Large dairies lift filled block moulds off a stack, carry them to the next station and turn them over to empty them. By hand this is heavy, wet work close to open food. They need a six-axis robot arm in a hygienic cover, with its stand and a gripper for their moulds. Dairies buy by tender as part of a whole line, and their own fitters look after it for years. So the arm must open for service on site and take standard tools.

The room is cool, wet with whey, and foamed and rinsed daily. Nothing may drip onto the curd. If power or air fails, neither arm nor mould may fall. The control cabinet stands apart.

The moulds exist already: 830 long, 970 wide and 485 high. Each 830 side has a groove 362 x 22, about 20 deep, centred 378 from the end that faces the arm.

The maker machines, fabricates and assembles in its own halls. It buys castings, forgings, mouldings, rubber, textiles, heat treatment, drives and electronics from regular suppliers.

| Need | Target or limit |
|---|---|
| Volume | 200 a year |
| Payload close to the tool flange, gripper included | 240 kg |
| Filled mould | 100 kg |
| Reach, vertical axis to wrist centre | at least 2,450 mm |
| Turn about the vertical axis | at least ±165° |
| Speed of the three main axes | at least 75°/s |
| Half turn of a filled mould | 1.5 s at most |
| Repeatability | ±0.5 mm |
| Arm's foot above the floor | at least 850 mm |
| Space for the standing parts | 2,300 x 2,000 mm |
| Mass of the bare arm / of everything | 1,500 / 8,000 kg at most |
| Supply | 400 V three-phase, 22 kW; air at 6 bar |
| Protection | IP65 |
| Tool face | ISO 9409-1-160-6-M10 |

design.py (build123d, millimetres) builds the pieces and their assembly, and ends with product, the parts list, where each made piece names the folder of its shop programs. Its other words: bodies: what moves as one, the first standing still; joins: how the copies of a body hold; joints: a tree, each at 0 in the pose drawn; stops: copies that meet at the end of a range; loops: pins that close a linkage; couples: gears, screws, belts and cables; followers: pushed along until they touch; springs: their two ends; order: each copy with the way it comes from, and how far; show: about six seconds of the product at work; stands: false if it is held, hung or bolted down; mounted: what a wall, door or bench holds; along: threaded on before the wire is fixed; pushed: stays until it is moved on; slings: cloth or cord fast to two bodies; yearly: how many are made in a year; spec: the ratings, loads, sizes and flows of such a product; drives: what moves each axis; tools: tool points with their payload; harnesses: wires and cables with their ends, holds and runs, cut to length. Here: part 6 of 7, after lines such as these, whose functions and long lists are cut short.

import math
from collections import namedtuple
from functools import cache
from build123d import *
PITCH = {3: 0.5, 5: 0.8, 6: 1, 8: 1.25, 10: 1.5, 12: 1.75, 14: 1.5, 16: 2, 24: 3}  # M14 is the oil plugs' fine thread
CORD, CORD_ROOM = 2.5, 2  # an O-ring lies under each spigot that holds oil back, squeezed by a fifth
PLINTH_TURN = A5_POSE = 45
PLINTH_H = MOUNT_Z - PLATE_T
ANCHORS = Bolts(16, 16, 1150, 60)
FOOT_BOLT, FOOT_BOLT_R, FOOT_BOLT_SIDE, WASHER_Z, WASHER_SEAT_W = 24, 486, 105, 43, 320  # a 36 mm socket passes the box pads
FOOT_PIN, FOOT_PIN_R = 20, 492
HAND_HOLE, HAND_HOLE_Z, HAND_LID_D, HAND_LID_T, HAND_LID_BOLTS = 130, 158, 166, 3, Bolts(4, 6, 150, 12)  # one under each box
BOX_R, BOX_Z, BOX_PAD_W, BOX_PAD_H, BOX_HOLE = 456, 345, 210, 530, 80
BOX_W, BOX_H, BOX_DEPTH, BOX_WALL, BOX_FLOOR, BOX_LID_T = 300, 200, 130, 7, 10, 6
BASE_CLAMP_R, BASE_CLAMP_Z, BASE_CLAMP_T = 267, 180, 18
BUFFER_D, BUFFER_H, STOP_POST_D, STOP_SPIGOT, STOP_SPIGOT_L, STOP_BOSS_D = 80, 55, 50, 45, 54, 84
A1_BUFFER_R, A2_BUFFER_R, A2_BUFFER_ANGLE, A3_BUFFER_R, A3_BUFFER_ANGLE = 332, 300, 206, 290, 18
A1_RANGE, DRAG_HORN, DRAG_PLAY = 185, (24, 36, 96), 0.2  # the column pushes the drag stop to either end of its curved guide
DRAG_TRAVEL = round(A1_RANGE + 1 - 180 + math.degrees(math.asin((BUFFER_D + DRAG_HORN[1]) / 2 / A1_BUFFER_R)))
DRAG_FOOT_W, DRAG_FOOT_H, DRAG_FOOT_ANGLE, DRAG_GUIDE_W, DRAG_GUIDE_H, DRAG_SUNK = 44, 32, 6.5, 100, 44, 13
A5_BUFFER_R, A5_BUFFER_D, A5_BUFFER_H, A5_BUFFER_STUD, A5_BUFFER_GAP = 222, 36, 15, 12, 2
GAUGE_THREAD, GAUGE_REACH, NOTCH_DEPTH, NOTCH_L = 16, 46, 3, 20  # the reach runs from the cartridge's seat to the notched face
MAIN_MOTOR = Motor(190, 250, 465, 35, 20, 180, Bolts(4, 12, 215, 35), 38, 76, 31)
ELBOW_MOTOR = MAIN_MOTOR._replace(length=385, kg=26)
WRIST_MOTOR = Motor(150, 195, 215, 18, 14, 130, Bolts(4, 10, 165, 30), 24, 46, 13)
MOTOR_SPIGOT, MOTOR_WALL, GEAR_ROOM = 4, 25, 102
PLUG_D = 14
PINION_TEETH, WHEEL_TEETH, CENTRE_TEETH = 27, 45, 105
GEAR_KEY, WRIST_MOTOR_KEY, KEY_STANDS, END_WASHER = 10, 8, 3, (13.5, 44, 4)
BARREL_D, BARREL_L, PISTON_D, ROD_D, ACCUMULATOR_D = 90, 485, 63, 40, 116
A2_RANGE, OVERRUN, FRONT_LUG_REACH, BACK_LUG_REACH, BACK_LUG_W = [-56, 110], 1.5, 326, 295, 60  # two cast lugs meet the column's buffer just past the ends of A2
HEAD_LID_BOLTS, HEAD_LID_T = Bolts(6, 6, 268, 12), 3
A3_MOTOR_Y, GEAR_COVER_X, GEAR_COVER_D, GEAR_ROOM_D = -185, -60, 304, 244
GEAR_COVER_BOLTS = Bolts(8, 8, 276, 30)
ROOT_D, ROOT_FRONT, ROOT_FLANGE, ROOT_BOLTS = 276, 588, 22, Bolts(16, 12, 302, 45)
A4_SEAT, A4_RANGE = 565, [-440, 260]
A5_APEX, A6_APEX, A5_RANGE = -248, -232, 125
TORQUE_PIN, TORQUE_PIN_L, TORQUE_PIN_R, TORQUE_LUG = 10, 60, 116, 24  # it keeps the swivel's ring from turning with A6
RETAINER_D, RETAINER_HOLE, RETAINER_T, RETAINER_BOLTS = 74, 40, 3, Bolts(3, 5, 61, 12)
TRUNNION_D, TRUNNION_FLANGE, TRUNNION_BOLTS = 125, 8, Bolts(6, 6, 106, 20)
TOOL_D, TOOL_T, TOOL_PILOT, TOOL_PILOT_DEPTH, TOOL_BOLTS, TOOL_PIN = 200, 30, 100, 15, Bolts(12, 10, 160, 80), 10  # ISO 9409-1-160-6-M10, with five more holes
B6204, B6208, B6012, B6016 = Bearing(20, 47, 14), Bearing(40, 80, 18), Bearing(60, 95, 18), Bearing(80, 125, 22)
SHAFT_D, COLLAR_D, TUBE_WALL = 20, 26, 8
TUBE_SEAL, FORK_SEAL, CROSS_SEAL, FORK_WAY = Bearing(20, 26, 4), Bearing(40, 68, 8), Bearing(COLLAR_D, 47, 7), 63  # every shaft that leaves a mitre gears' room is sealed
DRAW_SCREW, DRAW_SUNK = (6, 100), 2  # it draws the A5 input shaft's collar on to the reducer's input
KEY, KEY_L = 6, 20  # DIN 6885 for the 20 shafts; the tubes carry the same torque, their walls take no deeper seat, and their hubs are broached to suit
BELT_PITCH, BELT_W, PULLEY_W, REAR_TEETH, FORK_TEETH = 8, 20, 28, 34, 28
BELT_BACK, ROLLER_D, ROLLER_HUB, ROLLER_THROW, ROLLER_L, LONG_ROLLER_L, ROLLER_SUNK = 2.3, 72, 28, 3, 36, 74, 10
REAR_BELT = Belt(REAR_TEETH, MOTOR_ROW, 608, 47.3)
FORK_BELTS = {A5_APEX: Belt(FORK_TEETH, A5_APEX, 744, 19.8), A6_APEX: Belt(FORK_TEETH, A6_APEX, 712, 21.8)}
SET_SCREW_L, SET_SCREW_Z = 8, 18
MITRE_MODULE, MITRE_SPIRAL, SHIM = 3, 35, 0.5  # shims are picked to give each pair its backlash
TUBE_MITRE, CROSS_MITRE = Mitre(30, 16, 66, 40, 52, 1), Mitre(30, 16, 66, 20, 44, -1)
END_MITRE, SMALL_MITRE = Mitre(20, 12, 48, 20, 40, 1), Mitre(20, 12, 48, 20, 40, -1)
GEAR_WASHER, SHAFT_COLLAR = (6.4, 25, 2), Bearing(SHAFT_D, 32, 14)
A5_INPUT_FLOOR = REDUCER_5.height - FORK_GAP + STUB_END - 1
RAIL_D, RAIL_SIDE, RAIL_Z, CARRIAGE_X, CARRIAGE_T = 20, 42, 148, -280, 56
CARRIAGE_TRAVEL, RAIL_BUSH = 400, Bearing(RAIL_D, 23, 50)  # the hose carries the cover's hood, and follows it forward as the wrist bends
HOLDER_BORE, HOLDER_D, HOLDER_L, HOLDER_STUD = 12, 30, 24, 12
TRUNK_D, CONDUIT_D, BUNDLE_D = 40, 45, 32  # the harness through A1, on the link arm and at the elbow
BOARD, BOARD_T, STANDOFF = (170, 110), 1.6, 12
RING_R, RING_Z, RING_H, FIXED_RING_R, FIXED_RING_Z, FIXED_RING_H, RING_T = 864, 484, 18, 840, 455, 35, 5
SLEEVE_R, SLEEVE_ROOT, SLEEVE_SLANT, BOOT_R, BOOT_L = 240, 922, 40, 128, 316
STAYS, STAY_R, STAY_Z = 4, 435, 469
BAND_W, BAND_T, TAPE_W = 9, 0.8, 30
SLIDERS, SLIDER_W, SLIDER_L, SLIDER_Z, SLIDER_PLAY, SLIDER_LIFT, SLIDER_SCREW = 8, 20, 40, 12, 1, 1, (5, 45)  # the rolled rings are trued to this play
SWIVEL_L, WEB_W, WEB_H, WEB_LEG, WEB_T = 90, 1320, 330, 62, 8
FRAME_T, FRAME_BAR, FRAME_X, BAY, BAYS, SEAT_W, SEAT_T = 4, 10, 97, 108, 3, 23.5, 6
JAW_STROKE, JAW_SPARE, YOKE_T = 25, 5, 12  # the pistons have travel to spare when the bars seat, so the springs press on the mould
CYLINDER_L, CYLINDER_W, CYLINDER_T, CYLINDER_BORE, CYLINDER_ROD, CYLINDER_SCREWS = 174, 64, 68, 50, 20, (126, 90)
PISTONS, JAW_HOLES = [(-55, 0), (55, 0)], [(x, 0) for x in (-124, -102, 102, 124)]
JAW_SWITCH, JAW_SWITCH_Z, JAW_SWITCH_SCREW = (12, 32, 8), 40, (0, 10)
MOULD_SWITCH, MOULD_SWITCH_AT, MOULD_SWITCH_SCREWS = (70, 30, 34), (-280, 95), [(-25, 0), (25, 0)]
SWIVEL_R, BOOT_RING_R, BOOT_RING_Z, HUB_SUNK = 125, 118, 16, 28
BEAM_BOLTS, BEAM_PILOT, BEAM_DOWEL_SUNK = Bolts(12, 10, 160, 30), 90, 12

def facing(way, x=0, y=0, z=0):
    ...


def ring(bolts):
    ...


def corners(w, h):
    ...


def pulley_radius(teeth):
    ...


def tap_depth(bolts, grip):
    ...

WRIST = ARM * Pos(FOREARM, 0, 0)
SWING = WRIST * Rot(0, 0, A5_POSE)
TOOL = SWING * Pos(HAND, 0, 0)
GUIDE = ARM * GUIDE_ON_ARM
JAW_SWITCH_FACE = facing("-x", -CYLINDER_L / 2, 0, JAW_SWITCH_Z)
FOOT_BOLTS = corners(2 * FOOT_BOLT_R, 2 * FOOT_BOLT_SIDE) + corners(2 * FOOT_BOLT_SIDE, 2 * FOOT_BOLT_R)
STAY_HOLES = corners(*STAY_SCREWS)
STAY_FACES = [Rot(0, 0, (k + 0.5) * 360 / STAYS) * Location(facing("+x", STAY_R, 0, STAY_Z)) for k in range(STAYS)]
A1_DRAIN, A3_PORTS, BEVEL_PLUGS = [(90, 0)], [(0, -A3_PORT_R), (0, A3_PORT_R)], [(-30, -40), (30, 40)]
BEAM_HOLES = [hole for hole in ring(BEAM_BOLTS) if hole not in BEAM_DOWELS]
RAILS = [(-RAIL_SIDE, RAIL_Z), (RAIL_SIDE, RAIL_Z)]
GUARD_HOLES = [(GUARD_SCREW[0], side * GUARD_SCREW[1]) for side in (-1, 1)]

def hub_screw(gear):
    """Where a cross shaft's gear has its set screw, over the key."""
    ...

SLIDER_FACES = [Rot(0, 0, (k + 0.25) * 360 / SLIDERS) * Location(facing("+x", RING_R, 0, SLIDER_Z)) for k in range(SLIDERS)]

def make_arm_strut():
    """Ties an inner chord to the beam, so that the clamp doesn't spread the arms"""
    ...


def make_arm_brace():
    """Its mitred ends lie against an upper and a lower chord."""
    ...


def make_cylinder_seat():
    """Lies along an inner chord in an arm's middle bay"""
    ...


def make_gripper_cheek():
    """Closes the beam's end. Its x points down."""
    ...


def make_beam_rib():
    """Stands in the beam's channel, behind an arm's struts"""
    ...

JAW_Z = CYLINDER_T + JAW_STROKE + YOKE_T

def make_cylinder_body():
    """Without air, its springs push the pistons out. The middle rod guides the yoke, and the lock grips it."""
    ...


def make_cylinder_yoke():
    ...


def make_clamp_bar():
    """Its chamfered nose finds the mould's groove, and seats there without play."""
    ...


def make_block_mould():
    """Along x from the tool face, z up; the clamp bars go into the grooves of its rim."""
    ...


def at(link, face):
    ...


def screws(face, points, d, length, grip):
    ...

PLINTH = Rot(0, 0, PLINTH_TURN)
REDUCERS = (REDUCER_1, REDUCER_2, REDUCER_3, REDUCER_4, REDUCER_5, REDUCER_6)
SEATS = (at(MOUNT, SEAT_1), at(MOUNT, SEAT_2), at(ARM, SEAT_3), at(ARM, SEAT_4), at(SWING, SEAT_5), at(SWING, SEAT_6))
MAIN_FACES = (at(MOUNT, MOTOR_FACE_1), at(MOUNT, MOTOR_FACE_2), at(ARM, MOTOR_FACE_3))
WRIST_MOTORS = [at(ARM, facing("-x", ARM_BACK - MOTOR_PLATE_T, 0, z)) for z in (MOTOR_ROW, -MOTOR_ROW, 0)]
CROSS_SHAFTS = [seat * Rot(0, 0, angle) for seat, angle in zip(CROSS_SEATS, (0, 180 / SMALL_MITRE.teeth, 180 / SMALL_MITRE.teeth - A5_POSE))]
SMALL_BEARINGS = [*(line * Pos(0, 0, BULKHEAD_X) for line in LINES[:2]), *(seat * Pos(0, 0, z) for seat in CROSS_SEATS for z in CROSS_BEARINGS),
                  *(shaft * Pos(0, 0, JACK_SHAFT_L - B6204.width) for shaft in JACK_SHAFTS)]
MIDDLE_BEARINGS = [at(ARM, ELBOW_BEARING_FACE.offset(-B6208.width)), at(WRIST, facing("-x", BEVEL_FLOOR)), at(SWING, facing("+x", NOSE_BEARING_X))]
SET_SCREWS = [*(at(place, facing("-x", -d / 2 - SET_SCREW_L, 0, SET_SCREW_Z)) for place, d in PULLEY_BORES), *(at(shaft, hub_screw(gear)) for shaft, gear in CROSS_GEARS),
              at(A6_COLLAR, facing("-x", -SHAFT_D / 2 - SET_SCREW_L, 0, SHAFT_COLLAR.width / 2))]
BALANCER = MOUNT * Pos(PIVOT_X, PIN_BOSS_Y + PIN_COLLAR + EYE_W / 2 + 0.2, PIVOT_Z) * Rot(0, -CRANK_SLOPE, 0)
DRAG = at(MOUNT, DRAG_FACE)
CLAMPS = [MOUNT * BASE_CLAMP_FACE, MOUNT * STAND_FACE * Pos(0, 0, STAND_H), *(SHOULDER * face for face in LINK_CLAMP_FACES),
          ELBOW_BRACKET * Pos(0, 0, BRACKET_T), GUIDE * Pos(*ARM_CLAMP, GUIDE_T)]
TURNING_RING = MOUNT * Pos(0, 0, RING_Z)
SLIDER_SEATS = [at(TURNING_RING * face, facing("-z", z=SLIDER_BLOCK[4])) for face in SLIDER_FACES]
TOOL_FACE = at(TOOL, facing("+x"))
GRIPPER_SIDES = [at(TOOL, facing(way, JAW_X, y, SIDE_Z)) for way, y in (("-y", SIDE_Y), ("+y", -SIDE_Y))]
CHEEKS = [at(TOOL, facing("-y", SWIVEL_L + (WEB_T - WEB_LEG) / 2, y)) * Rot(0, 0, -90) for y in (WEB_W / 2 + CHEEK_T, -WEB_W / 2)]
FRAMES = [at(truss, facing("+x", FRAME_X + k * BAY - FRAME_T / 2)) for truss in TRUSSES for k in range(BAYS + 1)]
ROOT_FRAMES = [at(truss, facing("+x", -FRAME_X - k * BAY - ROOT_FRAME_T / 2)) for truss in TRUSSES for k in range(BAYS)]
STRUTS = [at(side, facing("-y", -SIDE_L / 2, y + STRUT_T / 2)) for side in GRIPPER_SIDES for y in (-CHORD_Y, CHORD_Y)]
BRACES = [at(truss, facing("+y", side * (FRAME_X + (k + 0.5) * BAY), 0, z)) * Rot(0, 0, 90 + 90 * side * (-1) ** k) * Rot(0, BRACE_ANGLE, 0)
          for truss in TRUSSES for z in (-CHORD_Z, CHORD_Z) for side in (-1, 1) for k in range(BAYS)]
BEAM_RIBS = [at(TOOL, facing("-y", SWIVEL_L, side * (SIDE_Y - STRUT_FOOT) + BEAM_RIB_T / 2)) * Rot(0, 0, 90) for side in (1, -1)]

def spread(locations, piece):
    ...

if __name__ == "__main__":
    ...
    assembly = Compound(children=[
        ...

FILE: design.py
        *spread(STRUTS, make_arm_strut()),  # Arm strut
        *spread(BRACES, make_arm_brace()),  # Arm brace
        *spread([side * Pos(0, 0, -SEAT_T) * Rot(0, 0, turn) for side in GRIPPER_SIDES for turn in (180, 0)], make_cylinder_seat()),  # Cylinder seat
        *spread(CHEEKS, make_gripper_cheek()),  # Gripper cheek
        *spread(BEAM_RIBS, make_beam_rib()),  # Beam rib
        *spread(GRIPPER_SIDES, make_cylinder_body()),  # Cylinder body
        *spread(GRIPPER_SIDES, make_cylinder_yoke()),  # Cylinder yoke
        *[screw for side in GRIPPER_SIDES for screw in screws(at(side, facing("-z")), corners(*CYLINDER_SCREWS), 8, 16, SEAT_T)],  # Cylinder screw
        *spread([side * Pos(0, 0, JAW_Z) for side in GRIPPER_SIDES], make_clamp_bar()),  # Clamp bar
        *[screw for side in GRIPPER_SIDES for screw in screws(at(side, facing("-z", z=JAW_Z)), JAW_HOLES, 8, 25, YOKE_T)],  # Bar screw
        TOOL * make_block_mould(),  # Block mould-1
    ])


# The product

def some(name, *numbers):
    return [f"{name}-{k}" for k in numbers]


def batch(name, count, which=1):
    """The which-th set of count copies."""
    return some(name, *range((which - 1) * count + 1, which * count + 1))


def point(place, x=0, y=0, z=0):
    return [round(v, 3) for v in (place * Pos(x, y, z)).position]


def way(place, x=0, y=0, z=0):
    return [round(v, 6) for v in (place * Pos(x, y, z)).position - place.position]


def made(material, finish, *names, **more):
    return {name: {"folder": name.lower().replace(" ", "_"), "material": material, "finish": finish, **more} for name in names}


def bought(what, material, finish, grams, **more):
    return {"bought": what, "material": material, "finish": finish, "grams": round(grams), **more}


def tapped(points, d, z0, z1, male=False, pitch=None):
    return [{"male": male, "d": d, "pitch": pitch or PITCH[d], "from": [x, y, z0], "to": [x, y, z1]} for x, y in points]


def motor_pieces(name, motor, what):
    end = -MOTOR_SPIGOT - motor.shaft_length
    guard = tapped(GUARD_HOLES, 6, motor.length, motor.length - 14) if motor is ELBOW_MOTOR else []
    parts = [("housing", "aluminium", "black paint", 0.24, guard), ("stator", "copper", "copper", 0.38, []), ("brake", "steel", "blackened steel", 0.12, []),
             ("resolver", "steel", "brass", 0.01, []), ("rotor", "steel", "steel", 0.25, tapped([(0, 0)], 12, end, end + 30))]
    return {f"{name} {part}": bought(what, material, finish, 1000 * motor.kg * share, threads=[] if motor is WRIST_MOTOR else threads) for part, material, finish, share, threads in parts}

def reducer_pieces(axis, rated, shaft):
    """The unit's mass is shared among its parts; shaft is the input's share."""
    reducer = REDUCERS[axis - 1]
    what = f"cycloidal reducer {reducer.d}, {reducer.ratio}:1, {rated} N m, with two angular main bearings and lip seals" + (", sealed and greased for life" if axis > 3 else "")
    drain = tapped({1: A1_DRAIN, 3: A3_PORTS}.get(axis, []), PLUG_D, reducer.height, reducer.height - 16)
    bolts, grams, end = reducer.output_bolts, 1000 * reducer.kg, -reducer.sunk - sum(length for _, length in reducer.tail)
    end_hole = {2: (12, end, end + 30), 3: (12, end, end + 30), 5: (DRAW_SCREW[0], A5_INPUT_FLOOR, A5_INPUT_FLOOR - 18), 6: (6, end, end + 18)}.get(axis)
    return {f"A{axis} reducer case": bought(what, "steel", ORANGE if axis > 3 else "steel", 0.35 * grams),
            f"A{axis} reducer carrier": bought(what, "steel", "ground steel", (0.615 - shaft) * grams, threads=tapped(ring(bolts), bolts.d, reducer.height, reducer.height - 2 * bolts.d - 2) + drain),
            f"A{axis} reducer input": bought(what, "steel", "blackened steel", shaft * grams, threads=tapped([(0, 0)], *end_hole) if end_hole else []),
            f"A{axis} main bearing": bought(what, "bearing steel", "chrome", 0.0175 * grams)}


def pulley_piece(teeth, inside, flanges, material, grams):
    thread = {"male": False, "d": 6, "pitch": PITCH[6], "from": [-inside / 2, 0, SET_SCREW_Z], "to": [round(2 - pulley_radius(teeth), 1), 0, SET_SCREW_Z]}
    return bought(f"timing pulley HTD 8M, {teeth} teeth, {BELT_W} mm belt, {flanges}, finish-bored {inside} H7, keyway {KEY} JS9, tapped for a set screw", material, material, grams, threads=[thread])


def mitre_piece(gear, grams):
    z = hub_screw(gear).origin.Z
    thread = {"male": False, "d": 6, "pitch": PITCH[6], "from": [SHAFT_D / 2 + KEY_STANDS, 0, z], "to": [gear.hub / 2, 0, z]}
    return bought(f"hardened and ground spiral mitre gear, {'right' if gear.hand > 0 else 'left'} hand, module {MITRE_MODULE}, {gear.teeth} teeth, "
                  f"finish-bored {gear.bore} H7, keyway {KEY} JS9", "steel", "ground steel", grams, threads=[thread] if gear.hand < 0 else [])


def motor_part(axis, part):
    name, k = ("Main", axis) if axis < 3 else ("Elbow", 1) if axis == 3 else ("Wrist", axis - 3)
    return f"{name} motor {part}-{k}"


def motor_parts(axis):
    return [motor_part(axis, part) for part in ("housing", "stator", "brake", "resolver")]


def case_side(axis):
    return [f"A{axis} reducer case-1", *batch(f"A{axis} main bearing", 2), *batch(f"A{axis} case screw", REDUCERS[axis - 1].case_bolts.count)]


def output_side(axis):
    return [f"A{axis} reducer carrier-1", *batch(f"A{axis} output screw", REDUCERS[axis - 1].output_bolts.count)]


def whole_reducer(axis):
    return [*case_side(axis)[:3], f"A{axis} reducer carrier-1", f"A{axis} reducer input-1"]


def rings(size, *numbers):
    return some(f"Bearing {size} outer", *numbers) + some(f"Bearing {size} inner", *numbers)


def put(copies, side=None, travel=150):
    return {"put": [copies] if isinstance(copies, str) else copies, **({"from": side, "travel": travel} if side else {})}


def group(name, steps, side, travel, **more):
    return [{"group": name, "steps": steps}, {**put(f"@{name}", side, travel), **more}]


def main_motor_steps(k, side):
    back = [-v for v in side]
    return [put(f"Motor O-ring-{k}", side, 700),
            *group(f"A{k} motor", [put([*motor_parts(k), motor_part(k, "rotor")]), put(f"Pinion-{k}", back), put(f"End washer-{k}", back), put(f"End screw-{k}", back)], side, 700),
            put(batch("Main motor screw", 4, k), side, 600)]


def truss_welds(k):
    """The odd chords of an arm are its outer ones."""
    chords = batch("Arm chord", 4, k)
    return [*((chord, "Gripper beam-1") for chord in chords), *zip(batch("Chord cap", 4, k), chords), *zip(batch("Cylinder seat", 2, k), chords[1::2]),
            *((frame, chord) for frame in batch("Root frame", BAYS, k) + batch("Arm frame", BAYS + 1, k) for chord in chords),
            *((strut, end) for strut, chord in zip(batch("Arm strut", 2, k), chords[1::2]) for end in (chord, "Gripper beam-1")),
            *((brace, chord) for face in (0, 1) for brace in batch("Arm brace", 2 * BAYS, 2 * k - 1 + face) for chord in chords[face::2])]


def hinge(name, on, moves, at, axis, span=None, **more):
    return {"name": name, "type": "hinge", "on": on, "moves": moves, "at": point(at), "axis": axis, **({"range": span} if span else {}), **more}


def spinning(name, on, at, axis):
    return hinge(name, on, name, at, axis)


FRONT, BACK, LEFT, RIGHT, UP, DOWN = [1, 0, 0], [-1, 0, 0], [0, 1, 0], [0, -1, 0], [0, 0, 1], [0, 0, -1]
AHEAD, BEHIND, GUIDE_UP, GUIDE_DOWN, GUIDE_AHEAD, GUIDE_BEHIND = way(SWING, 1), way(SWING, -1), way(GUIDE, z=1), way(GUIDE, z=-1), way(GUIDE, 1), way(GUIDE, -1)
ORANGE, BLACK, STAINLESS, BLUE_CLOTH = "#e8701a paint", "#26282b paint", "stainless steel", "#a9c2e2 clear plastic"
SKIRT = ["Skirt front-1", "Skirt back-1"]
TRUNK = ["Drum roof-1", "Trunk lining-1", "Trunk pleat-1", "Cover trunk-1"]
DOME_PANELS = ["Left dome-1", "Right dome-1", "Dome front-1"]
HOOD = ["Cover sleeve-1", *DOME_PANELS[::-1], "Dome zip-1", "Sleeve tape-1", "Seam tape-1"]

CLAMP_KINDS = {"Trunk clamp": TRUNK_D, "Conduit clamp": CONDUIT_D, "Bundle clamp": BUNDLE_D}
CLAMP_COPIES = [copy for name in CLAMP_KINDS for copy in batch(name, 2)]
TRUSS_COPIES = [*batch("Arm chord", 8), *batch("Chord cap", 8), *batch("Arm frame", len(FRAMES)), *batch("Arm brace", len(BRACES)), *batch("Cylinder seat", 4),
                *batch("Root frame", len(ROOT_FRAMES)), *batch("Arm strut", len(STRUTS))]
# Screws in metal go in with threadlocker, which also seals through holes; those of the reducers are grade 10.9, tightened to torque
CAP_SCREWS = {
    "Notch screw": (8, 40), "Box screw": (8, 25), "Box lid screw": (6, 20), "Socket screw": (5, 10), "Board screw": (3, 6), "Motor plate screw": (10, 35), "Bevel lid screw": (6, 16),
    "Belt lid screw": (6, 20), "Earth screw": (8, 10), "Pin screw": (12, 25), "End screw": (12, 25), "Stand screw": (8, 20), "Bracket screw": (10, 25), "Clamp screw": (6, 75),
    "Post screw": (10, 25), "Guide end screw": (8, 25), "Rail screw": (8, 40), "Valve screw": (6, 50), "Slider screw": SLIDER_SCREW, "Stay screw": (8, 20), "Cylinder screw": (8, 16),
    "Bar screw": (8, 25), "Guard screw": (6, 16), "Driver screw": (8, 30), "Roller screw": (10, 45), "Long roller screw": (10, 90),
    "Drag guide screw": (12, 50), "Hatch screw": (6, 12), "Blanking screw": (12, 20), "Gear screw": (6, 14),
    "Draw screw": DRAW_SCREW, "Rear retainer screw": (6, 16), "Stop rod screw": (8, 40), "Mould switch screw": (6, 16),
    "Jaw switch screw": (3, 12),
    **{name: (bolts.d, bolts.length) for name, bolts in {
        "Head lid screw": HEAD_LID_BOLTS, "Gear cover screw": GEAR_COVER_BOLTS, "Root screw": ROOT_BOLTS, "Trunnion screw": TRUNNION_BOLTS, "Retainer screw": RETAINER_BOLTS,
        "Main motor screw": MAIN_MOTOR.bolts, "Wrist motor screw": WRIST_MOTOR.bolts, "Tool screw": TOOL_BOLTS, "Beam screw": BEAM_BOLTS, "Hand lid screw": HAND_LID_BOLTS,
        **{f"A{k} case screw": r.case_bolts for k, r in enumerate(REDUCERS, 1)}, **{f"A{k} output screw": r.output_bolts for k, r in enumerate(REDUCERS, 1)}}.items()}}
WET_SCREWS = ("Beam screw", "Cylinder screw", "Bar screw", "Mould switch screw", "Jaw switch screw")  # A4-70: they stand in whey and wash water
BALANCER_UNIT = "hydropneumatic counterbalance cylinder 63/40 x 315 with two gas accumulators 0.75 l, 170 bar, bushed eyes, gauge, and drain valve with a coupling for a hand pump"
SWIVEL_UNIT = "rotary feed-through for flange 160: one air way, a slip ring of 8 ways, 24 V 2 A, with three switch sockets, and a sealed free-running cover ring"
FEED_UNIT = "through-bore rotary feed-through, bore 200, on its own bearing, with a torque lug: one air way and a slip ring of 8 ways, 24 V 2 A"
CYLINDER_UNIT = "guided twin air cylinder, bore 50, stroke 30, stainless, 6 bar, spring out 1400 N, with magnet pistons and a spring-applied lock of 4000 N on its guide rod"

PIECES = {
    **made("ductile iron", BLACK, "Base"),
    **made("ductile iron", ORANGE, "Column"),
    **made("aluminium A356", ORANGE, "Link arm", "Forearm housing", "Wrist root", "Fork", "Swing housing", "Belt lid"),
    **made("aluminium A356", BLACK, "Box"),
    **made("aluminium 6061-T6", ORANGE, "Motor plate", "Elbow gear cover"),
    **made("aluminium 5052-H32", ORANGE, "Head lid", "Bevel lid", "Hatch lid"),
    **made("mild steel S235", BLACK, "Connector lid", "Converter lid", "Hand lid"),
    **made("mild steel S235", "zinc steel", "Bearing retainer", "Jack retainer", "A4 retainer", "Harness bracket"),
    **made("structural steel S355", "zinc steel", "Clamp stand", "Plug guard", "A2 screw ring", "A3 screw ring", "A4 screw ring", "A5 screw ring"),
    **made("case-hardening steel 16MnCr5", "ground steel", "Pinion", "Input wheel", "Centre wheel"),
    **made("hardened shaft steel", "ground steel", "A4 shaft", "A5 shaft", "A6 shaft"),
    **made("alloy steel 42CrMo4", "steel", "Jack shaft", "A5 cross shaft", "A6 cross shaft", "A5 input shaft", "Trunnion", "Tool flange", "Balancer pin"),
    **made("alloy steel 42CrMo4", "blackened steel", "Stop post", "Drag stop"),
    **made("steel C45", "blackened steel", "A5 spacer", "A6 spacer", "Pin cap", "Notch block", "Wrist notch block", "Harness post", "Drag guide"),
    **made("steel C45", ORANGE, "Guide post"),
    **made("aluminium 6061-T6", "aluminium", "Guide plate", "Guide end", "Hose socket"),
    **made("aluminium 5052-H32", "#7d8796 paint", "Guide apron", "Apron cheek"),
    **made("rubber EPDM", "black rubber", "Box gasket"),
    **made("stainless steel 304", STAINLESS, "Plinth plate", "Guide rail", "Stop tube", "Return spring", "Fixed ring", "Turning ring", "Ring stay", "Stay foot", "Ring driver", "Driver pin",
           "Stop rod", "Ring track", "Gripper beam", "Arm chord", "Chord cap", "Arm frame", "Arm brace", "Cylinder seat", "Gripper cheek", "Beam rib", "Clamp bar"),
    **made("acetal (POM)", "#efeedd plastic", "Hose collar", "Ring slider", "Tube liner"),
    **made("acetal (POM)", "#8a8f96 plastic", "Hose carriage"),
    **made("fabric", BLUE_CLOTH, "Skirt front", "Skirt back", "Skirt floor", "Skirt collar", "Drum hem", "Drum panel", "Drum roof", "Cover trunk", "Trunk pleat", "Trunk lining",
           "Left dome", "Right dome", "Dome front", "Cover sleeve", "Seam tape", "Sleeve tape", "Wrist boot"),
    **made("FR4", "green plastic", "Converter board"),
    **made("stainless steel 304", STAINLESS, "Root frame", "Arm strut"),
    **made("steel C45", "blackened steel", "Pin retainer"),

    **{name: {"bought": f"ISO4762 M{d}x{length}", **({"material": "stainless steel", "finish": STAINLESS} if name in WET_SCREWS else {})} for name, (d, length) in CAP_SCREWS.items()},
    "Anchor bolt": {"bought": f"ISO4017 M{ANCHORS.d}x{ANCHORS.length}"}, "Foot bolt": {"bought": "ISO4017 M24x120"}, "Clamp nut": {"bought": "ISO4032 M6"},
    "Set screw": {"bought": f"ISO4026 M6x{SET_SCREW_L}"}, "Holder nut": {"bought": "ISO4032 M8"}, "Beam dowel": {"bought": f"ISO2338 {TOOL_PIN}x20"},
    **{name: {"bought": f"ISO7089 M{d}"} for name, d in (("Foot washer", FOOT_BOLT), ("Root washer", 12), ("Earth washer", 8), ("Gasket stop", 6))},
    **{f"{name} O-ring": {"bought": f"ORING {spigot - 2 * CORD:g}x{CORD}"}
       for name, spigot in (("Motor", MAIN_MOTOR.spigot), ("Gear cover", GEAR_ROOM_D + 6), *((f"A{k}", r.spigot) for k, r in enumerate(REDUCERS, 1)))},
    "Locating pin": {"bought": "ISO2338 20x60"}, "Carrier dowel": {"bought": "ISO2338 8x30"}, "Tool dowel": {"bought": "ISO2338 10x20"},
    **{f"{name} diamond pin": bought(f"hardened diamond locating pin {d} m6 x {length}", "tool steel", "ground steel", grams)
       for name, d, length, grams in (("Base", FOOT_PIN, 60, 108), ("Plate", 10, 30, 14), ("Carrier", 8, 30, 9), ("Flange", 8, 20, 6), ("Beam", TOOL_PIN, 20, 10))},
    "Plate dowel": {"bought": "ISO2338 10x30"}, "Collar pin": {"bought": "ISO2338 10x30"}, "Torque pin": {"bought": f"ISO2338 {TORQUE_PIN}x{TORQUE_PIN_L}"},
    "Plinth": bought("reinforced concrete plinth, poured on starter bars of the floor, with cast-in threaded sockets", "concrete", "#a39a94 paint", 5055000,
                     threads=[thread for points, d, depth in ((ring(ANCHORS), ANCHORS.d, 60), (FOOT_BOLTS, FOOT_BOLT, 80))
                              for thread in tapped([point(PLINTH.inverse(), x, y)[:2] for x, y in points], d, PLINTH_H, PLINTH_H - depth)]),
    "Side tiles": bought("sheet of hexagonal stoneware tiles 105, 822 wide", "ceramic", "#cbb0a5 paint", 11500),
    "Corner tiles": bought("sheet of hexagonal stoneware tiles 105, 554 wide", "ceramic", "#cbb0a5 paint", 7800),
    **motor_pieces("Main motor", MAIN_MOTOR, "AC servomotor 190, 400 V, 5.5 kW, 27 N m at stall, 3000 rpm, 14 A, with 24 V holding brake, resolver and temperature sensor"),
    **motor_pieces("Elbow motor", ELBOW_MOTOR, "AC servomotor 190, 400 V, 5 kW, 26 N m at stall, 3000 rpm, 14 A, with 24 V holding brake, resolver and temperature sensor"),
    **motor_pieces("Wrist motor", WRIST_MOTOR, "AC servomotor 150, 400 V, 2.6 kW, 11 N m at stall, 3000 rpm, 7 A, with 24 V holding brake, resolver and temperature sensor"),
    **{name: piece for axis, data in enumerate(((4900, 0.055), (7000, 0.022), (4900, 0.07), (1200, 0.085), (1225, 0.04), (785, 0.2)), 1)
       for name, piece in reducer_pieces(axis, *data).items()},
    **{f"Bearing {size} {part}": bought(f"sealed deep groove ball bearing {size}-2RS", "bearing steel", "ground steel", grams * share)
       for size, grams in ((6204, 110), (6208, 370), (6012, 420), (6016, 870)) for part, share in (("outer", 0.7), ("inner", 0.3))},
    "Large needle bush": bought("drawn cup needle bearing HK4020, 40 x 47 x 20", "bearing steel", "steel", 48),
    "Small needle bush": bought("sealed drawn cup needle bearing HK2020-2RS, 20 x 26 x 20", "bearing steel", "steel", 24),
    "Thrust bearing": bought("needle thrust bearing AXK2035 between two washers AS2035, 20 x 35 x 4", "bearing steel", "steel", 20),
    "Centre seal": bought("radial oil seal with dust lip, FKM, bore 70, outside 90, 10 wide", "rubber FKM", "black rubber", 55),
    "Elbow seal": bought("radial oil seal DIN 3760, FKM, bore 45, outside 62, 8 wide", "rubber FKM", "black rubber", 25),
    **{name: bought(f"radial oil seal, FKM, bore {seal.bore}, outside {seal.d}, {seal.width} wide", "rubber FKM", "black rubber", grams)
       for name, seal, grams in (("Tube seal", TUBE_SEAL, 2), ("Fork seal", FORK_SEAL, 32), ("Cross shaft seal", CROSS_SEAL, 15))},
    "Oil plug": bought("screw plug DIN908 M14x1.5 with magnet and sealing ring", "steel", "zinc steel", 18, threads=tapped([(0, 0)], PLUG_D, 0, -12, True)),
    "End washer": bought("extra large washer DIN 440 R, 13.5 x 44 x 4", "steel", "zinc steel", 43),
    "Key": bought("parallel key DIN 6885 A 6 x 6 x 20", "steel", "steel", 5),
    "Coupling": bought("backlash-free elastomer jaw coupling, size 24, 60 N m, keyed hubs 24 / 20", "steel", "blackened steel", 850),
    "Jack pulley": pulley_piece(REAR_TEETH, SHAFT_D, "flanged", "aluminium", 330),
    "A4 pulley": pulley_piece(REAR_TEETH, B6012.bore, "no flanges", "steel", 440),
    "A5 pulley": pulley_piece(REAR_TEETH, B6208.bore, "no flanges", "steel", 700),
    "Fork pulley": pulley_piece(FORK_TEETH, SHAFT_D, "flanged", "aluminium", 220),
    "Plain pulley": pulley_piece(FORK_TEETH, SHAFT_D, "no flanges", "aluminium", 190),
    **{name: bought(f"eccentric tension roller on a sealed ball bearing, {ROLLER_D} across, throw {ROLLER_THROW}, hub {length} long", "steel", "steel", 240 + 4 * length)
       for name, length in (("Tension roller", ROLLER_L), ("Long tension roller", LONG_ROLLER_L))},
    **{name: bought(f"timing belt round-tooth 8 mm, 20 wide, endless, {belt.length} long", "rubber", "black rubber", 62, flexible=True)
       for name, belt in (("Rear belt", REAR_BELT), ("A5 belt", FORK_BELTS[A5_APEX]), ("A6 belt", FORK_BELTS[A6_APEX]))},
    "Tube mitre gear": mitre_piece(TUBE_MITRE, 500), "Cross mitre gear": mitre_piece(CROSS_MITRE, 680),
    "Small mitre gear": mitre_piece(SMALL_MITRE, 240), "End mitre gear": mitre_piece(END_MITRE, 240),
    "Gear shim": bought("shim ring DIN 988, 20 x 28 x 0.5", "steel", "steel", 1),
    "Gear washer": bought("shaft end washer, 6.4 x 25 x 2", "steel", "blackened steel", 7),
    "Circlip": bought("circlip DIN 471, 40 x 1.75", "spring steel", "blackened steel", 6, flexible=True),
    "Shaft collar": bought("shaft collar DIN 705 A, 20 x 32 x 14", "steel", "zinc steel", 52, threads=[
        {"male": False, "d": 6, "pitch": PITCH[6], "from": [-SHAFT_D / 2, 0, SHAFT_COLLAR.width / 2], "to": [-SHAFT_COLLAR.d / 2, 0, SHAFT_COLLAR.width / 2]}]),
    "Balancer barrel": bought(BALANCER_UNIT, "steel", "black paint", 34500),
    "Balancer rod": bought(BALANCER_UNIT, "steel", "chrome", 7000),
    "Buffer": bought(f"polyurethane buffer sleeve, 90 Shore A, {BUFFER_D} across, {BUFFER_H} long", "TPU", "black plastic", 205),
    "Wrist buffer": bought(f"polyurethane stop buffer on a steel plate with stud M8, {A5_BUFFER_D} across, {A5_BUFFER_H} high", "TPU", "black plastic", 35,
                           threads=tapped([(0, 0)], 8, 0, -A5_BUFFER_STUD, True)),
    "Gauge cartridge": bought("mastering gauge cartridge M16", "steel", "zinc steel", 110, threads=tapped([(0, 0)], GAUGE_THREAD, 0, -30, True)),
    **{name: bought(f"split cable clamp DIN 3015, {d}", "PP", "black plastic", 110) for name, d in CLAMP_KINDS.items()},
    "Power socket": bought("heavy-duty modular socket 24 B, 690 V, in its bulkhead housing: six modules, each with 3 poles of 40 A and 4 of 10 A, "
                           "and an earth frame with a terminal for each cable", "aluminium", "grey paint", 560),
    "Valve socket": bought("circular panel socket M12, 12 pins, M16x1", "brass", "chrome", 25, threads=tapped([(0, 0)], 16, 0, -12, True, 1)),
    "Air inlet": bought("push-in bulkhead fitting for 8 mm hose, M16x1", "brass", "chrome", 30, threads=tapped([(0, 0)], 16, 0, -12, True, 1)),
    "Data socket": bought("circular panel socket M17, 8 pins, M16x1", "brass", "chrome", 45, threads=tapped([(0, 0)], 16, 0, -12, True, 1)),
    "Standoff": bought("hexagon standoff M3 x 12, male and female", "brass", "brass", 3, threads=tapped([(0, 0)], 3, 0, -BOX_LID_T, True) + tapped([(0, 0)], 3, STANDOFF, STANDOFF - 7)),
    "Protective hose": bought("polyurethane protective hose 45 x 37", "TPU", "#2b5d8a plastic", 660),
    "Hose bellows": bought("compressible bellows hose of coated fabric, 45 across", "fabric", "#2b5d8a plastic", 110),
    "Rail bush": bought("wrapped plain bush ISO 3547, PTFE-lined, 20 x 23 x 50", "bronze", "steel", 36),
    "Hose nipple": bought("reducing nipple for hose 45, with a push-in fitting for hose 8", "aluminium", "aluminium", 160),
    **{f"{name} line holder": bought(f"split strain relief with a flared rubber insert {HOLDER_BORE}, {kind}, on a stud M8 with lock nut", "nylon", "black plastic", 40,
                                     threads=tapped([(0, 0)], 8, 0, -HOLDER_STUD, True)) for name, kind in (("Guide", "straight"), ("Wrist", "angled"))},
    "Hose gland": bought("PVC hose lead-through 45, with a saddle", "PVC", "black plastic", 135),
    "Cable entry": bought("cable entry frame for leads with plugs, IP65, with split grommets for 30, 10, 8 and 6", "PVC", "black plastic", 300),
    "Valve unit": bought("valve block 3/2, 24 V 2 W, with silencer, air reservoir 1 l, regulator for the cover's air, pressure switches for gripper and cover, "
                         "and a through socket for the gripper's switches",
                         "aluminium", "aluminium", 5200),
    **{name: bought(f"stainless band clamp {BAND_W} wide, for {2 * r}", "stainless steel", STAINLESS, 0.04 * BAND_W * r, flexible=True)
       for name, r in (("Skirt band", FIXED_RING_R), ("Drum band", RING_R), ("Boot band", BOOT_R + 5))},
    "Ring seal": bought("endless lip seal of food-grade silicone, for a ring of 1680", "silicone", "white rubber", 650),
    "Waist zip": bought("watertight open-end zip on coated tape, 5440 long", "fabric", BLUE_CLOTH, 220),
    "Dome zip": bought("watertight zip on coated tape, 1240 long", "fabric", BLUE_CLOTH, 50),
    "Swivel hub": bought(SWIVEL_UNIT, "aluminium", "aluminium", 7600, threads=tapped(BEAM_HOLES, BEAM_BOLTS.d, SWIVEL_L, SWIVEL_L - tap_depth(BEAM_BOLTS, WEB_T))),
    "Swivel ring": bought(SWIVEL_UNIT, "acetal", "#e6e4d2 plastic", 1250),
    "Boot ring": bought(SWIVEL_UNIT, "acetal", "#e6e4d2 plastic", 300),
    "Feed stator": bought(FEED_UNIT, "aluminium", ORANGE, 1550),
    "Feed rotor": bought(FEED_UNIT, "aluminium", ORANGE, 1650),
    "Jaw switch": bought("magnetic cylinder switch with two taught points, 24 V 0.3 W, IP69K, with its lead", "nylon", "black plastic", 8),
    "Mould switch": bought("diffuse photoelectric switch with background suppression, range 5 to 30, 24 V 0.4 W, IP69K, with its lead", "nylon", "black plastic", 95,
                           threads=tapped(MOULD_SWITCH_SCREWS, 6, 0, 12)),
    "Cylinder body": bought(CYLINDER_UNIT, "stainless steel", STAINLESS, 4700, threads=[*tapped(corners(*CYLINDER_SCREWS), 8, 0, 12), {
        "male": False, "d": 3, "pitch": PITCH[3], "from": point(Location(JAW_SWITCH_FACE), *JAW_SWITCH_SCREW), "to": point(Location(JAW_SWITCH_FACE), *JAW_SWITCH_SCREW, -5.5)}]),
    "Cylinder yoke": bought(CYLINDER_UNIT, "stainless steel", STAINLESS, 1700),
    "Block mould": bought("block mould for curd, 8 cells", "PP", "#dcdcda plastic", 60000, prop=True),
}

# The cover's hood hangs on the blue hose, by the collar and the gland, and so moves with the carriage
BODIES = {
    "base": ["Base-1"],
    "drag stop": ["Drag stop-1"],
    "column": ["Column-1", "Gauge cartridge-1", "Centre seal-1", *case_side(1), *case_side(2), *motor_parts(1), *motor_parts(2), *batch("Main motor screw", 8),
               *batch("Oil plug", 3), *some("Buffer", 1, 3), *some("Stop post", 1, 3), "Balancer pin-1", "Pin cap-1", "Pin screw-1", "Clamp stand-1", *batch("Stand screw", 2), "Trunk clamp-2",
               *batch("Clamp screw", 2, 2), *batch("Clamp nut", 2), "Ring driver-1", *batch("Driver screw", 2), "A1 O-ring-1", "A2 O-ring-1", *batch("Motor O-ring", 2)],
    "cover drum": ["Turning ring-1", "Driver pin-1", *batch("Ring slider", SLIDERS), *batch("Slider screw", SLIDERS), *batch("Drum panel", 2), "Drum band-1", *TRUNK,
                   "Waist zip-1", *batch("Drum hem", 2)],
    "link arm": ["Link arm-1", *output_side(2), *output_side(3), "Head lid-1", *batch("Head lid screw", 6), "Balancer pin-2", "Pin cap-2", "Pin retainer-1", *some("Pin screw", 2, 3),
                 *batch("Conduit clamp", 2), *batch("Clamp screw", 4, 2), "A2 screw ring-1", "A3 screw ring-1", "Gauge cartridge-2",
                 *some("Oil plug", 11, 12), "Earth washer-4", "Earth screw-4"],
    "forearm": ["Forearm housing-1", *case_side(3), *case_side(4), "Elbow gear cover-1", *batch("Gear cover screw", 8), *some("Oil plug", 4, 5), *motor_parts(3),
                *batch("Main motor screw", 4, 3), "Plug guard-1", *batch("Guard screw", 2), "Motor plate-1", *batch("Motor plate screw", 8),
                *motor_parts(4), *motor_parts(5), *motor_parts(6), *batch("Wrist motor screw", 12), "Wrist root-1", *batch("Root screw", 16), "Buffer-2", "Stop post-2", "Harness post-1",
                "A3 O-ring-1", "A4 O-ring-1", "Motor O-ring-3", "Gear cover O-ring-1", "Tension roller-1", "Roller screw-1", "Long tension roller-1", "Long roller screw-1",
                *batch("Rear belt", 2), *some("Bearing 6204 outer", 1, 2, 9, 10), "Bearing 6208 outer-1", "Bearing 6012 outer-1", "Harness bracket-1", "Bracket screw-1",
                *batch("Bundle clamp", 2), *batch("Clamp screw", 4, 3), *batch("Guide post", 2), "Guide plate-1", *batch("Post screw", 2), *batch("Guide end", 2),
                *batch("Guide end screw", 4), *batch("Guide rail", 2), *batch("Rail screw", 4), *batch("Stop tube", 2), *batch("Return spring", 2), "Hose socket-1",
                "Hose nipple-1", "Valve unit-1", *batch("Valve screw", 2), *batch("Apron cheek", 2), "Holder nut-1",
                *batch("Elbow seal", 2), "Plate dowel-1", "Plate diamond pin-1", "Hatch lid-1", *batch("Hatch screw", 6), *batch("Blanking screw", 2),
                *batch("Root washer", 16), "Gauge cartridge-3", "Wrist notch block-1", *batch("Notch screw", 2, 2), *batch("Jack retainer", 2), "A4 retainer-1",
                *batch("Rear retainer screw", 6), "Guide apron-1", "Stop rod-1", "Stop rod screw-1", "Guide line holder-1", "Feed stator-1"],
    "carriage": ["Hose carriage-1", *batch("Rail bush", 2), "Hose bellows-1", "Protective hose-1", "Hose collar-1", "Hose gland-1", *HOOD],
    "fork": ["Fork-1", *output_side(4), *output_side(5), "Carrier dowel-1", "Carrier diamond pin-1", "Bevel lid-1", *batch("Bevel lid screw", 4), *batch("Belt lid", 2), *batch("Belt lid screw", 16),
             "Trunnion-1", *batch("Trunnion screw", 6), "A5 belt-1", "A6 belt-1", *batch("Bearing retainer", 3), *batch("Retainer screw", 9), *some("Bearing 6204 outer", 3, 4, 5, 6, 7, 8),
             "Bearing 6208 outer-2", "Bearing 6016 inner-1", "A4 screw ring-1", *some("Tension roller", 2, 3), *some("Roller screw", 2, 3), "A5 screw ring-1",
             *some("Gauge cartridge", 4, 5), *batch("Wrist buffer", 2), *some("Oil plug", 7, 8), "Fork seal-1", *batch("Cross shaft seal", 3), "Feed rotor-1", "Collar pin-1",
             "Guide line holder-2"],
    "hand": ["Swing housing-1", *case_side(5), *case_side(6), "Bearing 6208 outer-3", "Bearing 6016 outer-1", "A5 O-ring-1", "A6 O-ring-1", *some("Oil plug", 9, 10),
             "Torque pin-1", "Swivel ring-1", "Wrist line holder-1"],
    "boot ring": ["Boot ring-1", "Wrist boot-1", "Boot band-1"],
    "flange": ["Tool flange-1", *output_side(6), "Tool dowel-1", "Swivel hub-1", "Gripper beam-1", *batch("Tool screw", 11), *TRUSS_COPIES, *batch("Cylinder body", 2),
               *batch("Cylinder screw", 8), *batch("Gripper cheek", 2), *batch("Beam rib", 2), "Flange diamond pin-1", "Block mould-1", "Beam dowel-1", "Beam diamond pin-1",
               *batch("Beam screw", len(BEAM_HOLES)), "Mould switch-1", *batch("Mould switch screw", 2), *batch("Jaw switch", 2), *batch("Jaw switch screw", 2)],
    "left jaw": ["Cylinder yoke-1", "Clamp bar-1", *batch("Bar screw", 4)],
    "right jaw": ["Cylinder yoke-2", "Clamp bar-2", *batch("Bar screw", 4, 2)],
    "balancer": ["Balancer barrel-1"],
    "balancer rod": ["Balancer rod-1"],
    **{f"A{k} rotor": [motor_part(k, "rotor"), f"Pinion-{k}", f"End washer-{k}", f"End screw-{k}"] for k in (1, 2, 3)},
    "A1 input": ["A1 reducer input-1", "Centre wheel-1"],
    "A2 input": ["A2 reducer input-1", "Input wheel-1", "End washer-4", "End screw-4"],
    "A3 input": ["A3 reducer input-1", "Input wheel-2", "End washer-5", "End screw-5", "Bearing 6208 inner-1"],
    "A4 input": ["A4 reducer input-1", "A4 shaft-1", "A4 pulley-1", "Bearing 6012 inner-1", "Large needle bush-1", *batch("Key", 2, 3), "Set screw-3"],
    **{f"A{k + 3} rotor": [f"Wrist motor rotor-{k}", f"Coupling-{k}", f"Jack shaft-{k}", f"Jack pulley-{k}", *some("Bearing 6204 inner", k, k + 8), *batch("Key", 2, k), f"Set screw-{k}"]
       for k in (1, 2)},
    "A5 input": ["A5 input shaft-1", "A5 reducer input-1", "Plain pulley-2", *batch("Key", 2, 9), "Set screw-8", "Draw screw-1"],
    "A5 cross": ["A5 cross shaft-1", "Cross mitre gear-1", "A5 spacer-1", "Fork pulley-1", *batch("Bearing 6204 inner", 2, 2), *batch("Key", 2, 6), *some("Set screw", 5, 9), "Gear shim-1"],
    "A5 shaft": ["A5 shaft-1", "A5 pulley-1", "Tube mitre gear-1", "Bearing 6208 inner-2", *batch("Small needle bush", 4), *batch("Key", 2, 4), "Set screw-4", "Circlip-1",
                 *batch("Tube seal", 2)],
    "A6 input": ["A6 reducer input-1", "End mitre gear-2", "Bearing 6208 inner-3", "Gear washer-2", "Gear screw-2"],
    "A6 pivot": ["A6 cross shaft-2", "Small mitre gear-2", "A6 spacer-2", "Plain pulley-1", *batch("Bearing 6204 inner", 2, 4), *batch("Key", 2, 8), *some("Set screw", 7, 11), "Gear shim-3"],
    "A6 cross": ["A6 cross shaft-1", "Small mitre gear-1", "A6 spacer-1", "Fork pulley-2", *batch("Bearing 6204 inner", 2, 3), *batch("Key", 2, 7), *some("Set screw", 6, 10), "Gear shim-2"],
    "A6 rotor": ["Wrist motor rotor-3", "Coupling-3", "A6 shaft-1", "End mitre gear-1", *batch("Key", 2, 5), *batch("Thrust bearing", 2), "Gear shim-4", "Gear washer-1",
                 "Gear screw-1", "Shaft collar-1", "Set screw-12"],
}

# Keys carry the shafts' torque. Pulleys, mitre gears and the inputs of A4 and A5 slide on; set screws, end screws and a circlip hold them, and the collar sets the A6 shaft's end play
PRESSED = {
    "Plinth plate-1": ["Locating pin-1", "Base diamond pin-1"], "Tool flange-1": ["Tool dowel-1"], "A5 reducer carrier-1": ["Carrier dowel-1", "Carrier diamond pin-1"],
    "A4 reducer case-1": ["Feed stator-1"], "A6 reducer carrier-1": ["Flange diamond pin-1"], "Column-1": ["Centre seal-1", "Balancer pin-1", *some("Stop post", 1, 3)], "Link arm-1": ["Balancer pin-2"],
    **{f"Stop post-{k}": [f"Buffer-{k}"] for k in (1, 2, 3)}, "Fixed ring-1": ["Ring seal-1"],
    "Forearm housing-1": [*some("Bearing 6204 outer", 1, 2, 9, 10), "Bearing 6208 outer-1", "Bearing 6012 outer-1", "Stop post-2", *batch("Elbow seal", 2), "Plate dowel-1", "Plate diamond pin-1"],
    "Fork-1": ["Collar pin-1", *some("Bearing 6204 outer", 3, 4, 5, 6), "Bearing 6208 outer-2", "Fork seal-1", *batch("Cross shaft seal", 2)],
    "Trunnion-1": [*some("Bearing 6204 outer", 7, 8), "Cross shaft seal-3"], "Swivel hub-1": ["Beam dowel-1", "Beam diamond pin-1"],
    "Hose carriage-1": [*batch("Rail bush", 2), "Hose bellows-1"], "Guide end-1": ["Hose nipple-1"], "Guide end-2": ["Hose socket-1"],
    "Swing housing-1": ["Bearing 6208 outer-3", "Bearing 6016 outer-1", "Torque pin-1"],
    **{BODIES[body][0]: [copy for copy in BODIES[body][1:] if any(word in copy for word in ("Bearing", "bush", "wheel", "seal"))]
       for body in ("A1 input", "A5 cross", "A5 shaft", "A6 input", "A6 pivot", "A6 cross")},
    "A4 shaft-1": ["Bearing 6012 inner-1", "Large needle bush-1"], "A6 shaft-1": ["Coupling-3"],
    **{f"Jack shaft-{k}": [f"Coupling-{k}", *some("Bearing 6204 inner", k, k + 8)] for k in (1, 2)}, "Bearing 6016 inner-1": ["Trunnion-1"],
}
SEAMS = [SKIRT, *((cloth, half) for cloth in ("Skirt floor-1", *batch("Skirt collar", 2)) for half in SKIRT), batch("Drum hem", 2), batch("Drum panel", 2),
         *(("Waist zip-1", cloth) for cloth in batch("Drum hem", 2) + batch("Drum panel", 2)), *((drum, "Drum roof-1") for drum in batch("Drum panel", 2)), *zip(TRUNK, TRUNK[1:]),
         *zip(DOME_PANELS, DOME_PANELS[1:] + DOME_PANELS[:1]), *(("Dome zip-1", side) for side in DOME_PANELS[:2]),
         *(("Cover trunk-1", side) for side in DOME_PANELS[:2]), *(("Cover sleeve-1", cloth) for cloth in ("Dome front-1", "Seam tape-1", "Sleeve tape-1")), ("Seam tape-1", "Wrist boot-1")]
BANDS = {"Skirt band-1": batch("Skirt collar", 2), "Drum band-1": batch("Drum hem", 2), "Boot band-1": ["Wrist boot-1"]}
# Surface sealant lies under the boxes and under the lids of link arm and wrist, and the mitre gears dip in fluid grease, changed through two plugs; neither is drawn
JOINS = [*([copy, host, "press"] for host, copies in PRESSED.items() for copy in copies), *([*pair, "sew"] for pair in SEAMS),
         *([tiles, "Plinth-1", "glue"] for tiles in batch("Side tiles", 4) + batch("Corner tiles", 4)), ["Hose gland-1", "Cover sleeve-1", "glue"],
         ["Cable entry-1", "Skirt floor-1", "glue"],
         *([band, cloth, "clamp"] for band, cloths in BANDS.items() for cloth in cloths),
         *([f"Ring stay-{k}", end, "weld"] for k in range(1, STAYS + 1) for end in (f"Stay foot-{k}", "Fixed ring-1")), ["Ring track-1", "Fixed ring-1", "weld"],
         ["Driver pin-1", "Turning ring-1", "weld"], *([liner, "A1 reducer carrier-1", "snap"] for liner in batch("Tube liner", 2)),
         *([f"{name}-{k}", "Gripper beam-1", "weld"] for name in ("Gripper cheek", "Beam rib") for k in (1, 2)),  # TIG, right through, and dressed
         *([*pair, "weld"] for k in (1, 2) for pair in truss_welds(k)),
         *([copy, "Protective hose-1", "press"] for copy in ("Hose carriage-1", "Hose collar-1", "Hose gland-1")),
         *([cheek, "Guide apron-1", "weld"] for cheek in batch("Apron cheek", 2))]

JOINTS = [
    hinge("A1", "base", "column", SEATS[0], UP, [-A1_RANGE, A1_RANGE]),
    hinge("A2", "column", "link arm", SEATS[1], LEFT, A2_RANGE),
    hinge("A3", "link arm", "forearm", SEATS[2], LEFT, [-209, 65]),
    hinge("A4", "forearm", "fork", SEATS[3], FRONT, A4_RANGE),
    hinge("A5", "fork", "hand", WRIST, UP, [-A5_RANGE - A5_POSE, A5_RANGE - A5_POSE]),
    hinge("A6", "hand", "flange", SEATS[5], AHEAD, [-350, 350]),
    hinge("cover drum", "base", "cover drum", TURNING_RING, UP),
    hinge("boot ring", "hand", "boot ring", TOOL_FACE * Pos(0, 0, BOOT_RING_Z + 10), AHEAD, [-limit for limit in A4_RANGE[::-1]]),  # the cloth holds it back as A4 turns
    {"name": "carriage", "type": "slide", "on": "forearm", "moves": "carriage", "at": point(GUIDE, CARRIAGE_X, *RAILS[0]), "axis": GUIDE_AHEAD, "range": [0, CARRIAGE_TRAVEL]},
    hinge("drag stop", "base", "drag stop", DRAG * Pos(-A1_BUFFER_R, 0, DRAG_FOOT_H / 2), UP, [-DRAG_TRAVEL, DRAG_TRAVEL]),
    *({"name": name, "type": "slide", "on": "flange", "moves": name, "at": point(side, z=CYLINDER_T), "axis": way(side, z=-1), "range": [0, JAW_STROKE]}
      for name, side in zip(("left jaw", "right jaw"), GRIPPER_SIDES)),
    hinge("balancer", "column", "balancer", BALANCER, LEFT),
    {"name": "balancer rod", "type": "slide", "on": "balancer", "moves": "balancer rod", "at": point(BALANCER, BARREL_L), "axis": way(BALANCER, 1), "range": [-10, BARREL_L - 180]},
    spinning("A1 input", "column", SEATS[0], UP), spinning("A1 rotor", "column", MAIN_FACES[0], UP),
    spinning("A2 input", "column", SEATS[1], LEFT), spinning("A2 rotor", "column", MAIN_FACES[1], LEFT),
    spinning("A3 input", "forearm", SEATS[2], LEFT), spinning("A3 rotor", "forearm", MAIN_FACES[2], LEFT),
    spinning("A4 input", "forearm", SEATS[3], FRONT), spinning("A4 rotor", "forearm", WRIST_MOTORS[0], FRONT),
    spinning("A5 input", "fork", SEATS[4], UP), spinning("A5 cross", "fork", SMALL_BEARINGS[2], UP),
    spinning("A5 shaft", "fork", MIDDLE_BEARINGS[1], FRONT), spinning("A5 rotor", "forearm", WRIST_MOTORS[1], FRONT),
    spinning("A6 input", "hand", SEATS[5], AHEAD), spinning("A6 pivot", "hand", SMALL_BEARINGS[6], UP),
    spinning("A6 cross", "fork", SMALL_BEARINGS[4], UP), spinning("A6 rotor", "fork", MIDDLE_BEARINGS[1], FRONT),
]

COUPLES = [
    *({"follows": f"A{k} input", "drive": f"A{k}", "ratio": reducer.ratio, "unit": True,
       "between": [f"A{k} reducer input-1", f"A{k} reducer {'case' if k == 5 else 'carrier'}-1"]} for k, reducer in enumerate(REDUCERS, 1)),
    {"follows": "A1 rotor", "drive": "A1 input", "ratio": -CENTRE_TEETH / PINION_TEETH, "between": ["Pinion-1", "Centre wheel-1"]},
    *({"follows": f"A{k} rotor", "drive": f"A{k} input", "ratio": -WHEEL_TEETH / PINION_TEETH, "between": [f"Pinion-{k}", f"Input wheel-{k - 1}"]} for k in (2, 3)),
    {"follows": "A4 rotor", "drive": "A4 input", "between": ["Jack pulley-1", "A4 pulley-1"], "belt": "Rear belt-1"},
    {"follows": "A5 cross", "drive": "A5 input", "between": ["Fork pulley-1", "Plain pulley-2"], "belt": "A5 belt-1"},
    {"follows": "A5 shaft", "drive": "A5 cross", "ratio": 1, "between": ["Tube mitre gear-1", "Cross mitre gear-1"]},
    {"follows": "A5 rotor", "drive": "A5 shaft", "between": ["Jack pulley-2", "A5 pulley-1"], "belt": "Rear belt-2"},
    {"follows": "A6 pivot", "drive": "A6 input", "ratio": 1, "between": ["Small mitre gear-2", "End mitre gear-2"]},
    {"follows": "A6 cross", "drive": "A6 pivot", "between": ["Fork pulley-2", "Plain pulley-1"], "belt": "A6 belt-1"},
    {"follows": "A6 rotor", "drive": "A6 cross", "ratio": -1, "between": ["End mitre gear-1", "Small mitre gear-1"]},
]

# Turning A4 also turns the inputs of A5 and A6, and turning A5 that of A6; the controller makes up for it. Each couple here has one drive
# Rated torques are what the motors hold without end at low speed; at the top speed, which is run only for seconds, they give two thirds of it without end
DRIVES = [
    *({"joint": f"A{k}", "by": [motor_part(k, "stator"), motor_part(k, "rotor")], "rated": rated, "peak": peak, "speed": speed, "brake": True}
      for k, rated, peak, speed in ((1, 4500, 12000, 85.7), (2, 4600, 14000, 83.7), (3, 4600, 12000, 83.7))),
    *({"joint": f"A{k + 3}", "by": [f"Wrist motor stator-{k}", f"Wrist motor rotor-{k}"], "rated": rated, "peak": peak, "speed": speed, "brake": True, **coupled}
      for k, rated, peak, speed, coupled in ((1, 1200, 2900, 100, {}), (2, 1200, 3000, 109, {"with": "A4"}), (3, 780, 1900, 180, {"with": "A4"}))),
    *({"joint": name, "by": [f"Cylinder body-{k}", f"Cylinder yoke-{k}"], "rated": 1400, "peak": 1700, "speed": 100, "brake": True}
      for k, name in enumerate(("left jaw", "right jaw"), 1)),
]


def set_screw_step(k):
    return put(f"Set screw-{k}", way(SET_SCREWS[k - 1], z=1), 40)


def cross_steps(shaft, gear, spacer, k, side):
    """The gear is held in the bevel room, and the shaft slides into it as its bearings go in."""
    inward, keyed = [-v for v in side], way(CROSS_SHAFTS[k - 1], 1)
    return [{"put": [gear], "path": [[5, 0, 2.2 * side[2]], [450, 0, 0]]},
            *group(f"cross shaft {k}", [put(shaft), put(rings(6204, 2 * k + 1), inward), put(f"Cross shaft seal-{k}", side), put(rings(6204, 2 * k + 2), side), put(spacer, inward),
                                        put(f"Gear shim-{k}", inward), put(batch("Key", 2, 5 + k), keyed, 20)], side, 200),
            put(f"Bearing retainer-{k}", side), put(batch("Retainer screw", 3, k), side), set_screw_step(8 + k)]


def screwed_in(name, seats, *numbers):
    return [put(f"{name}-{k}", way(seats[k - 1], z=1), 60) for k in numbers]


def clamp_steps(k):
    """The first clamp goes in through the base's hand hole."""
    out, deep = way(CLAMPS[k - 1], z=1), BOX_R - BASE_CLAMP_R if k == 1 else 0
    return [put(CLAMP_COPIES[k - 1], out, deep + 30), put(batch("Clamp screw", 2, k), out, deep + 90)]


ORDER = [
    put("Plinth-1"), *(put(f"{name}-{k + 1}", way(PLINTH * Rot(0, 0, 90 * k + turn), 1)) for name, turn in (("Side tiles", 0), ("Corner tiles", 45)) for k in range(4)),
    put("Plinth plate-1", UP), put(batch("Anchor bolt", ANCHORS.count) + ["Locating pin-1", "Base diamond pin-1"], UP),
    *group("pedestal", [
        put("Column-1"), put(["Centre seal-1", "A1 O-ring-1", "Stop post-3"], DOWN), put("Buffer-3", DOWN),
        *group("A1 gear", [put(whole_reducer(1)), put("Centre wheel-1", UP)], DOWN, 300), put([*case_side(1)[3:], "Tube liner-1", "Oil plug-6"], DOWN), put("Tube liner-2", UP, 600),
        *group("foot", [
            put("Base-1"), put("Drag stop-1", UP), put("Drag guide-1", UP), put(batch("Drag guide screw", 6), UP),
            *group("fixed ring", [put("Fixed ring-1"), put("Ring track-1", UP), put(batch("Ring stay", STAYS), DOWN), put(batch("Stay foot", STAYS), DOWN), put("Ring seal-1", UP)], UP, 150),
            *(put(batch("Stay screw", len(STAY_HOLES), k), way(face, z=1), 100) for k, face in enumerate(STAY_FACES, 1))], DOWN, 300),
        put(output_side(1)[1:], DOWN, 500)], UP, 200),
    *({"put": [f"{name}-{k}"], "path": [[0, 0, 130], [x, y, 0]]} for name in ("Foot washer", "Foot bolt") for k, (x, y) in enumerate(FOOT_BOLTS, 1)),
    put("Notch block-1", BACK), put(batch("Notch screw", 2), BACK), put("Gauge cartridge-1", UP, 60),
    *({"put": [f"Ring slider-{k}"], "path": [way(face, z=-20), [0, 0, 30], way(face, z=200)]} for k, face in enumerate(SLIDER_FACES, 1)),
    *group("turning ring", [put("Turning ring-1"), put("Driver pin-1", UP)], UP, 900),
    *({"put": [f"Slider screw-{k}"], "path": [way(seat, z=60), [0, 0, 40], way(seat, z=-300)]} for k, seat in enumerate(SLIDER_SEATS, 1)),
    put("Ring driver-1", UP, 40), put(batch("Driver screw", 2), UP, 40),
    *main_motor_steps(1, UP), put("Oil plug-1", UP, 600), put("A2 O-ring-1", LEFT, 500),
    *group("A2 gear", [put(whole_reducer(2)), put("Input wheel-1", RIGHT), put("End washer-4", RIGHT), put("End screw-4", RIGHT)], LEFT, 500), put(case_side(2)[3:], LEFT),
    put(["Stop post-1", "Balancer pin-1"], LEFT), put("Buffer-1", LEFT),
    *group("link", [put("Link arm-1"), put("Balancer pin-2", LEFT), put("Pin retainer-1", RIGHT), put("Pin screw-3", RIGHT)], LEFT, 300),
    put(["A2 screw ring-1", "Gauge cartridge-2"], LEFT, 300), put(output_side(2)[1:], LEFT, 300),
    *main_motor_steps(2, RIGHT), put(some("Oil plug", 2, 3), RIGHT, 500),
    *group("elbow", [
        put("Forearm housing-1"), put(["A3 O-ring-1", "Elbow seal-1"], LEFT), put(whole_reducer(3), LEFT, 450), put(case_side(3)[3:] + ["Stop post-2"], LEFT), put("Buffer-2", LEFT),
        put("Harness post-1", LEFT), put(["Elbow seal-2", *batch("Blanking screw", 2)], RIGHT), put("Gauge cartridge-3", RIGHT, 60), put(rings(6208, 1), RIGHT), put("Gear cover O-ring-1", RIGHT),
        put("Input wheel-2", RIGHT), put("End washer-5", RIGHT), put("End screw-5", RIGHT), put("Elbow gear cover-1", RIGHT),
        put(batch("Gear cover screw", 8) + some("Oil plug", 4, 5), RIGHT)], RIGHT, 200),
    put("A3 screw ring-1", LEFT, 300), put(output_side(3)[1:] + some("Oil plug", 11, 12), LEFT, 300), put("Head lid-1", LEFT), put(batch("Head lid screw", 6), LEFT),
    *main_motor_steps(3, RIGHT),
    put("Wrist root-1", FRONT), put("A4 O-ring-1", FRONT),
    *({"put": [f"{name}-{k}"], "path": [[80, 0, 0], [0, y, z]]} for name in ("Root washer", "Root screw") for k, (y, z) in enumerate(ring(ROOT_BOLTS), 1)),
    put(whole_reducer(4), FRONT), put(case_side(4)[3:], FRONT), put("Wrist notch block-1", LEFT), put(batch("Notch screw", 2, 2), LEFT),
    put(["Feed stator-1", "Feed rotor-1"], FRONT), *group("fork", [put("Fork-1"), put("Collar pin-1", BACK)], FRONT, 150),
    *(put(copies, FRONT, 550) for copies in ("Fork seal-1", rings(6208, 2), "A4 screw ring-1", output_side(4)[1:])),
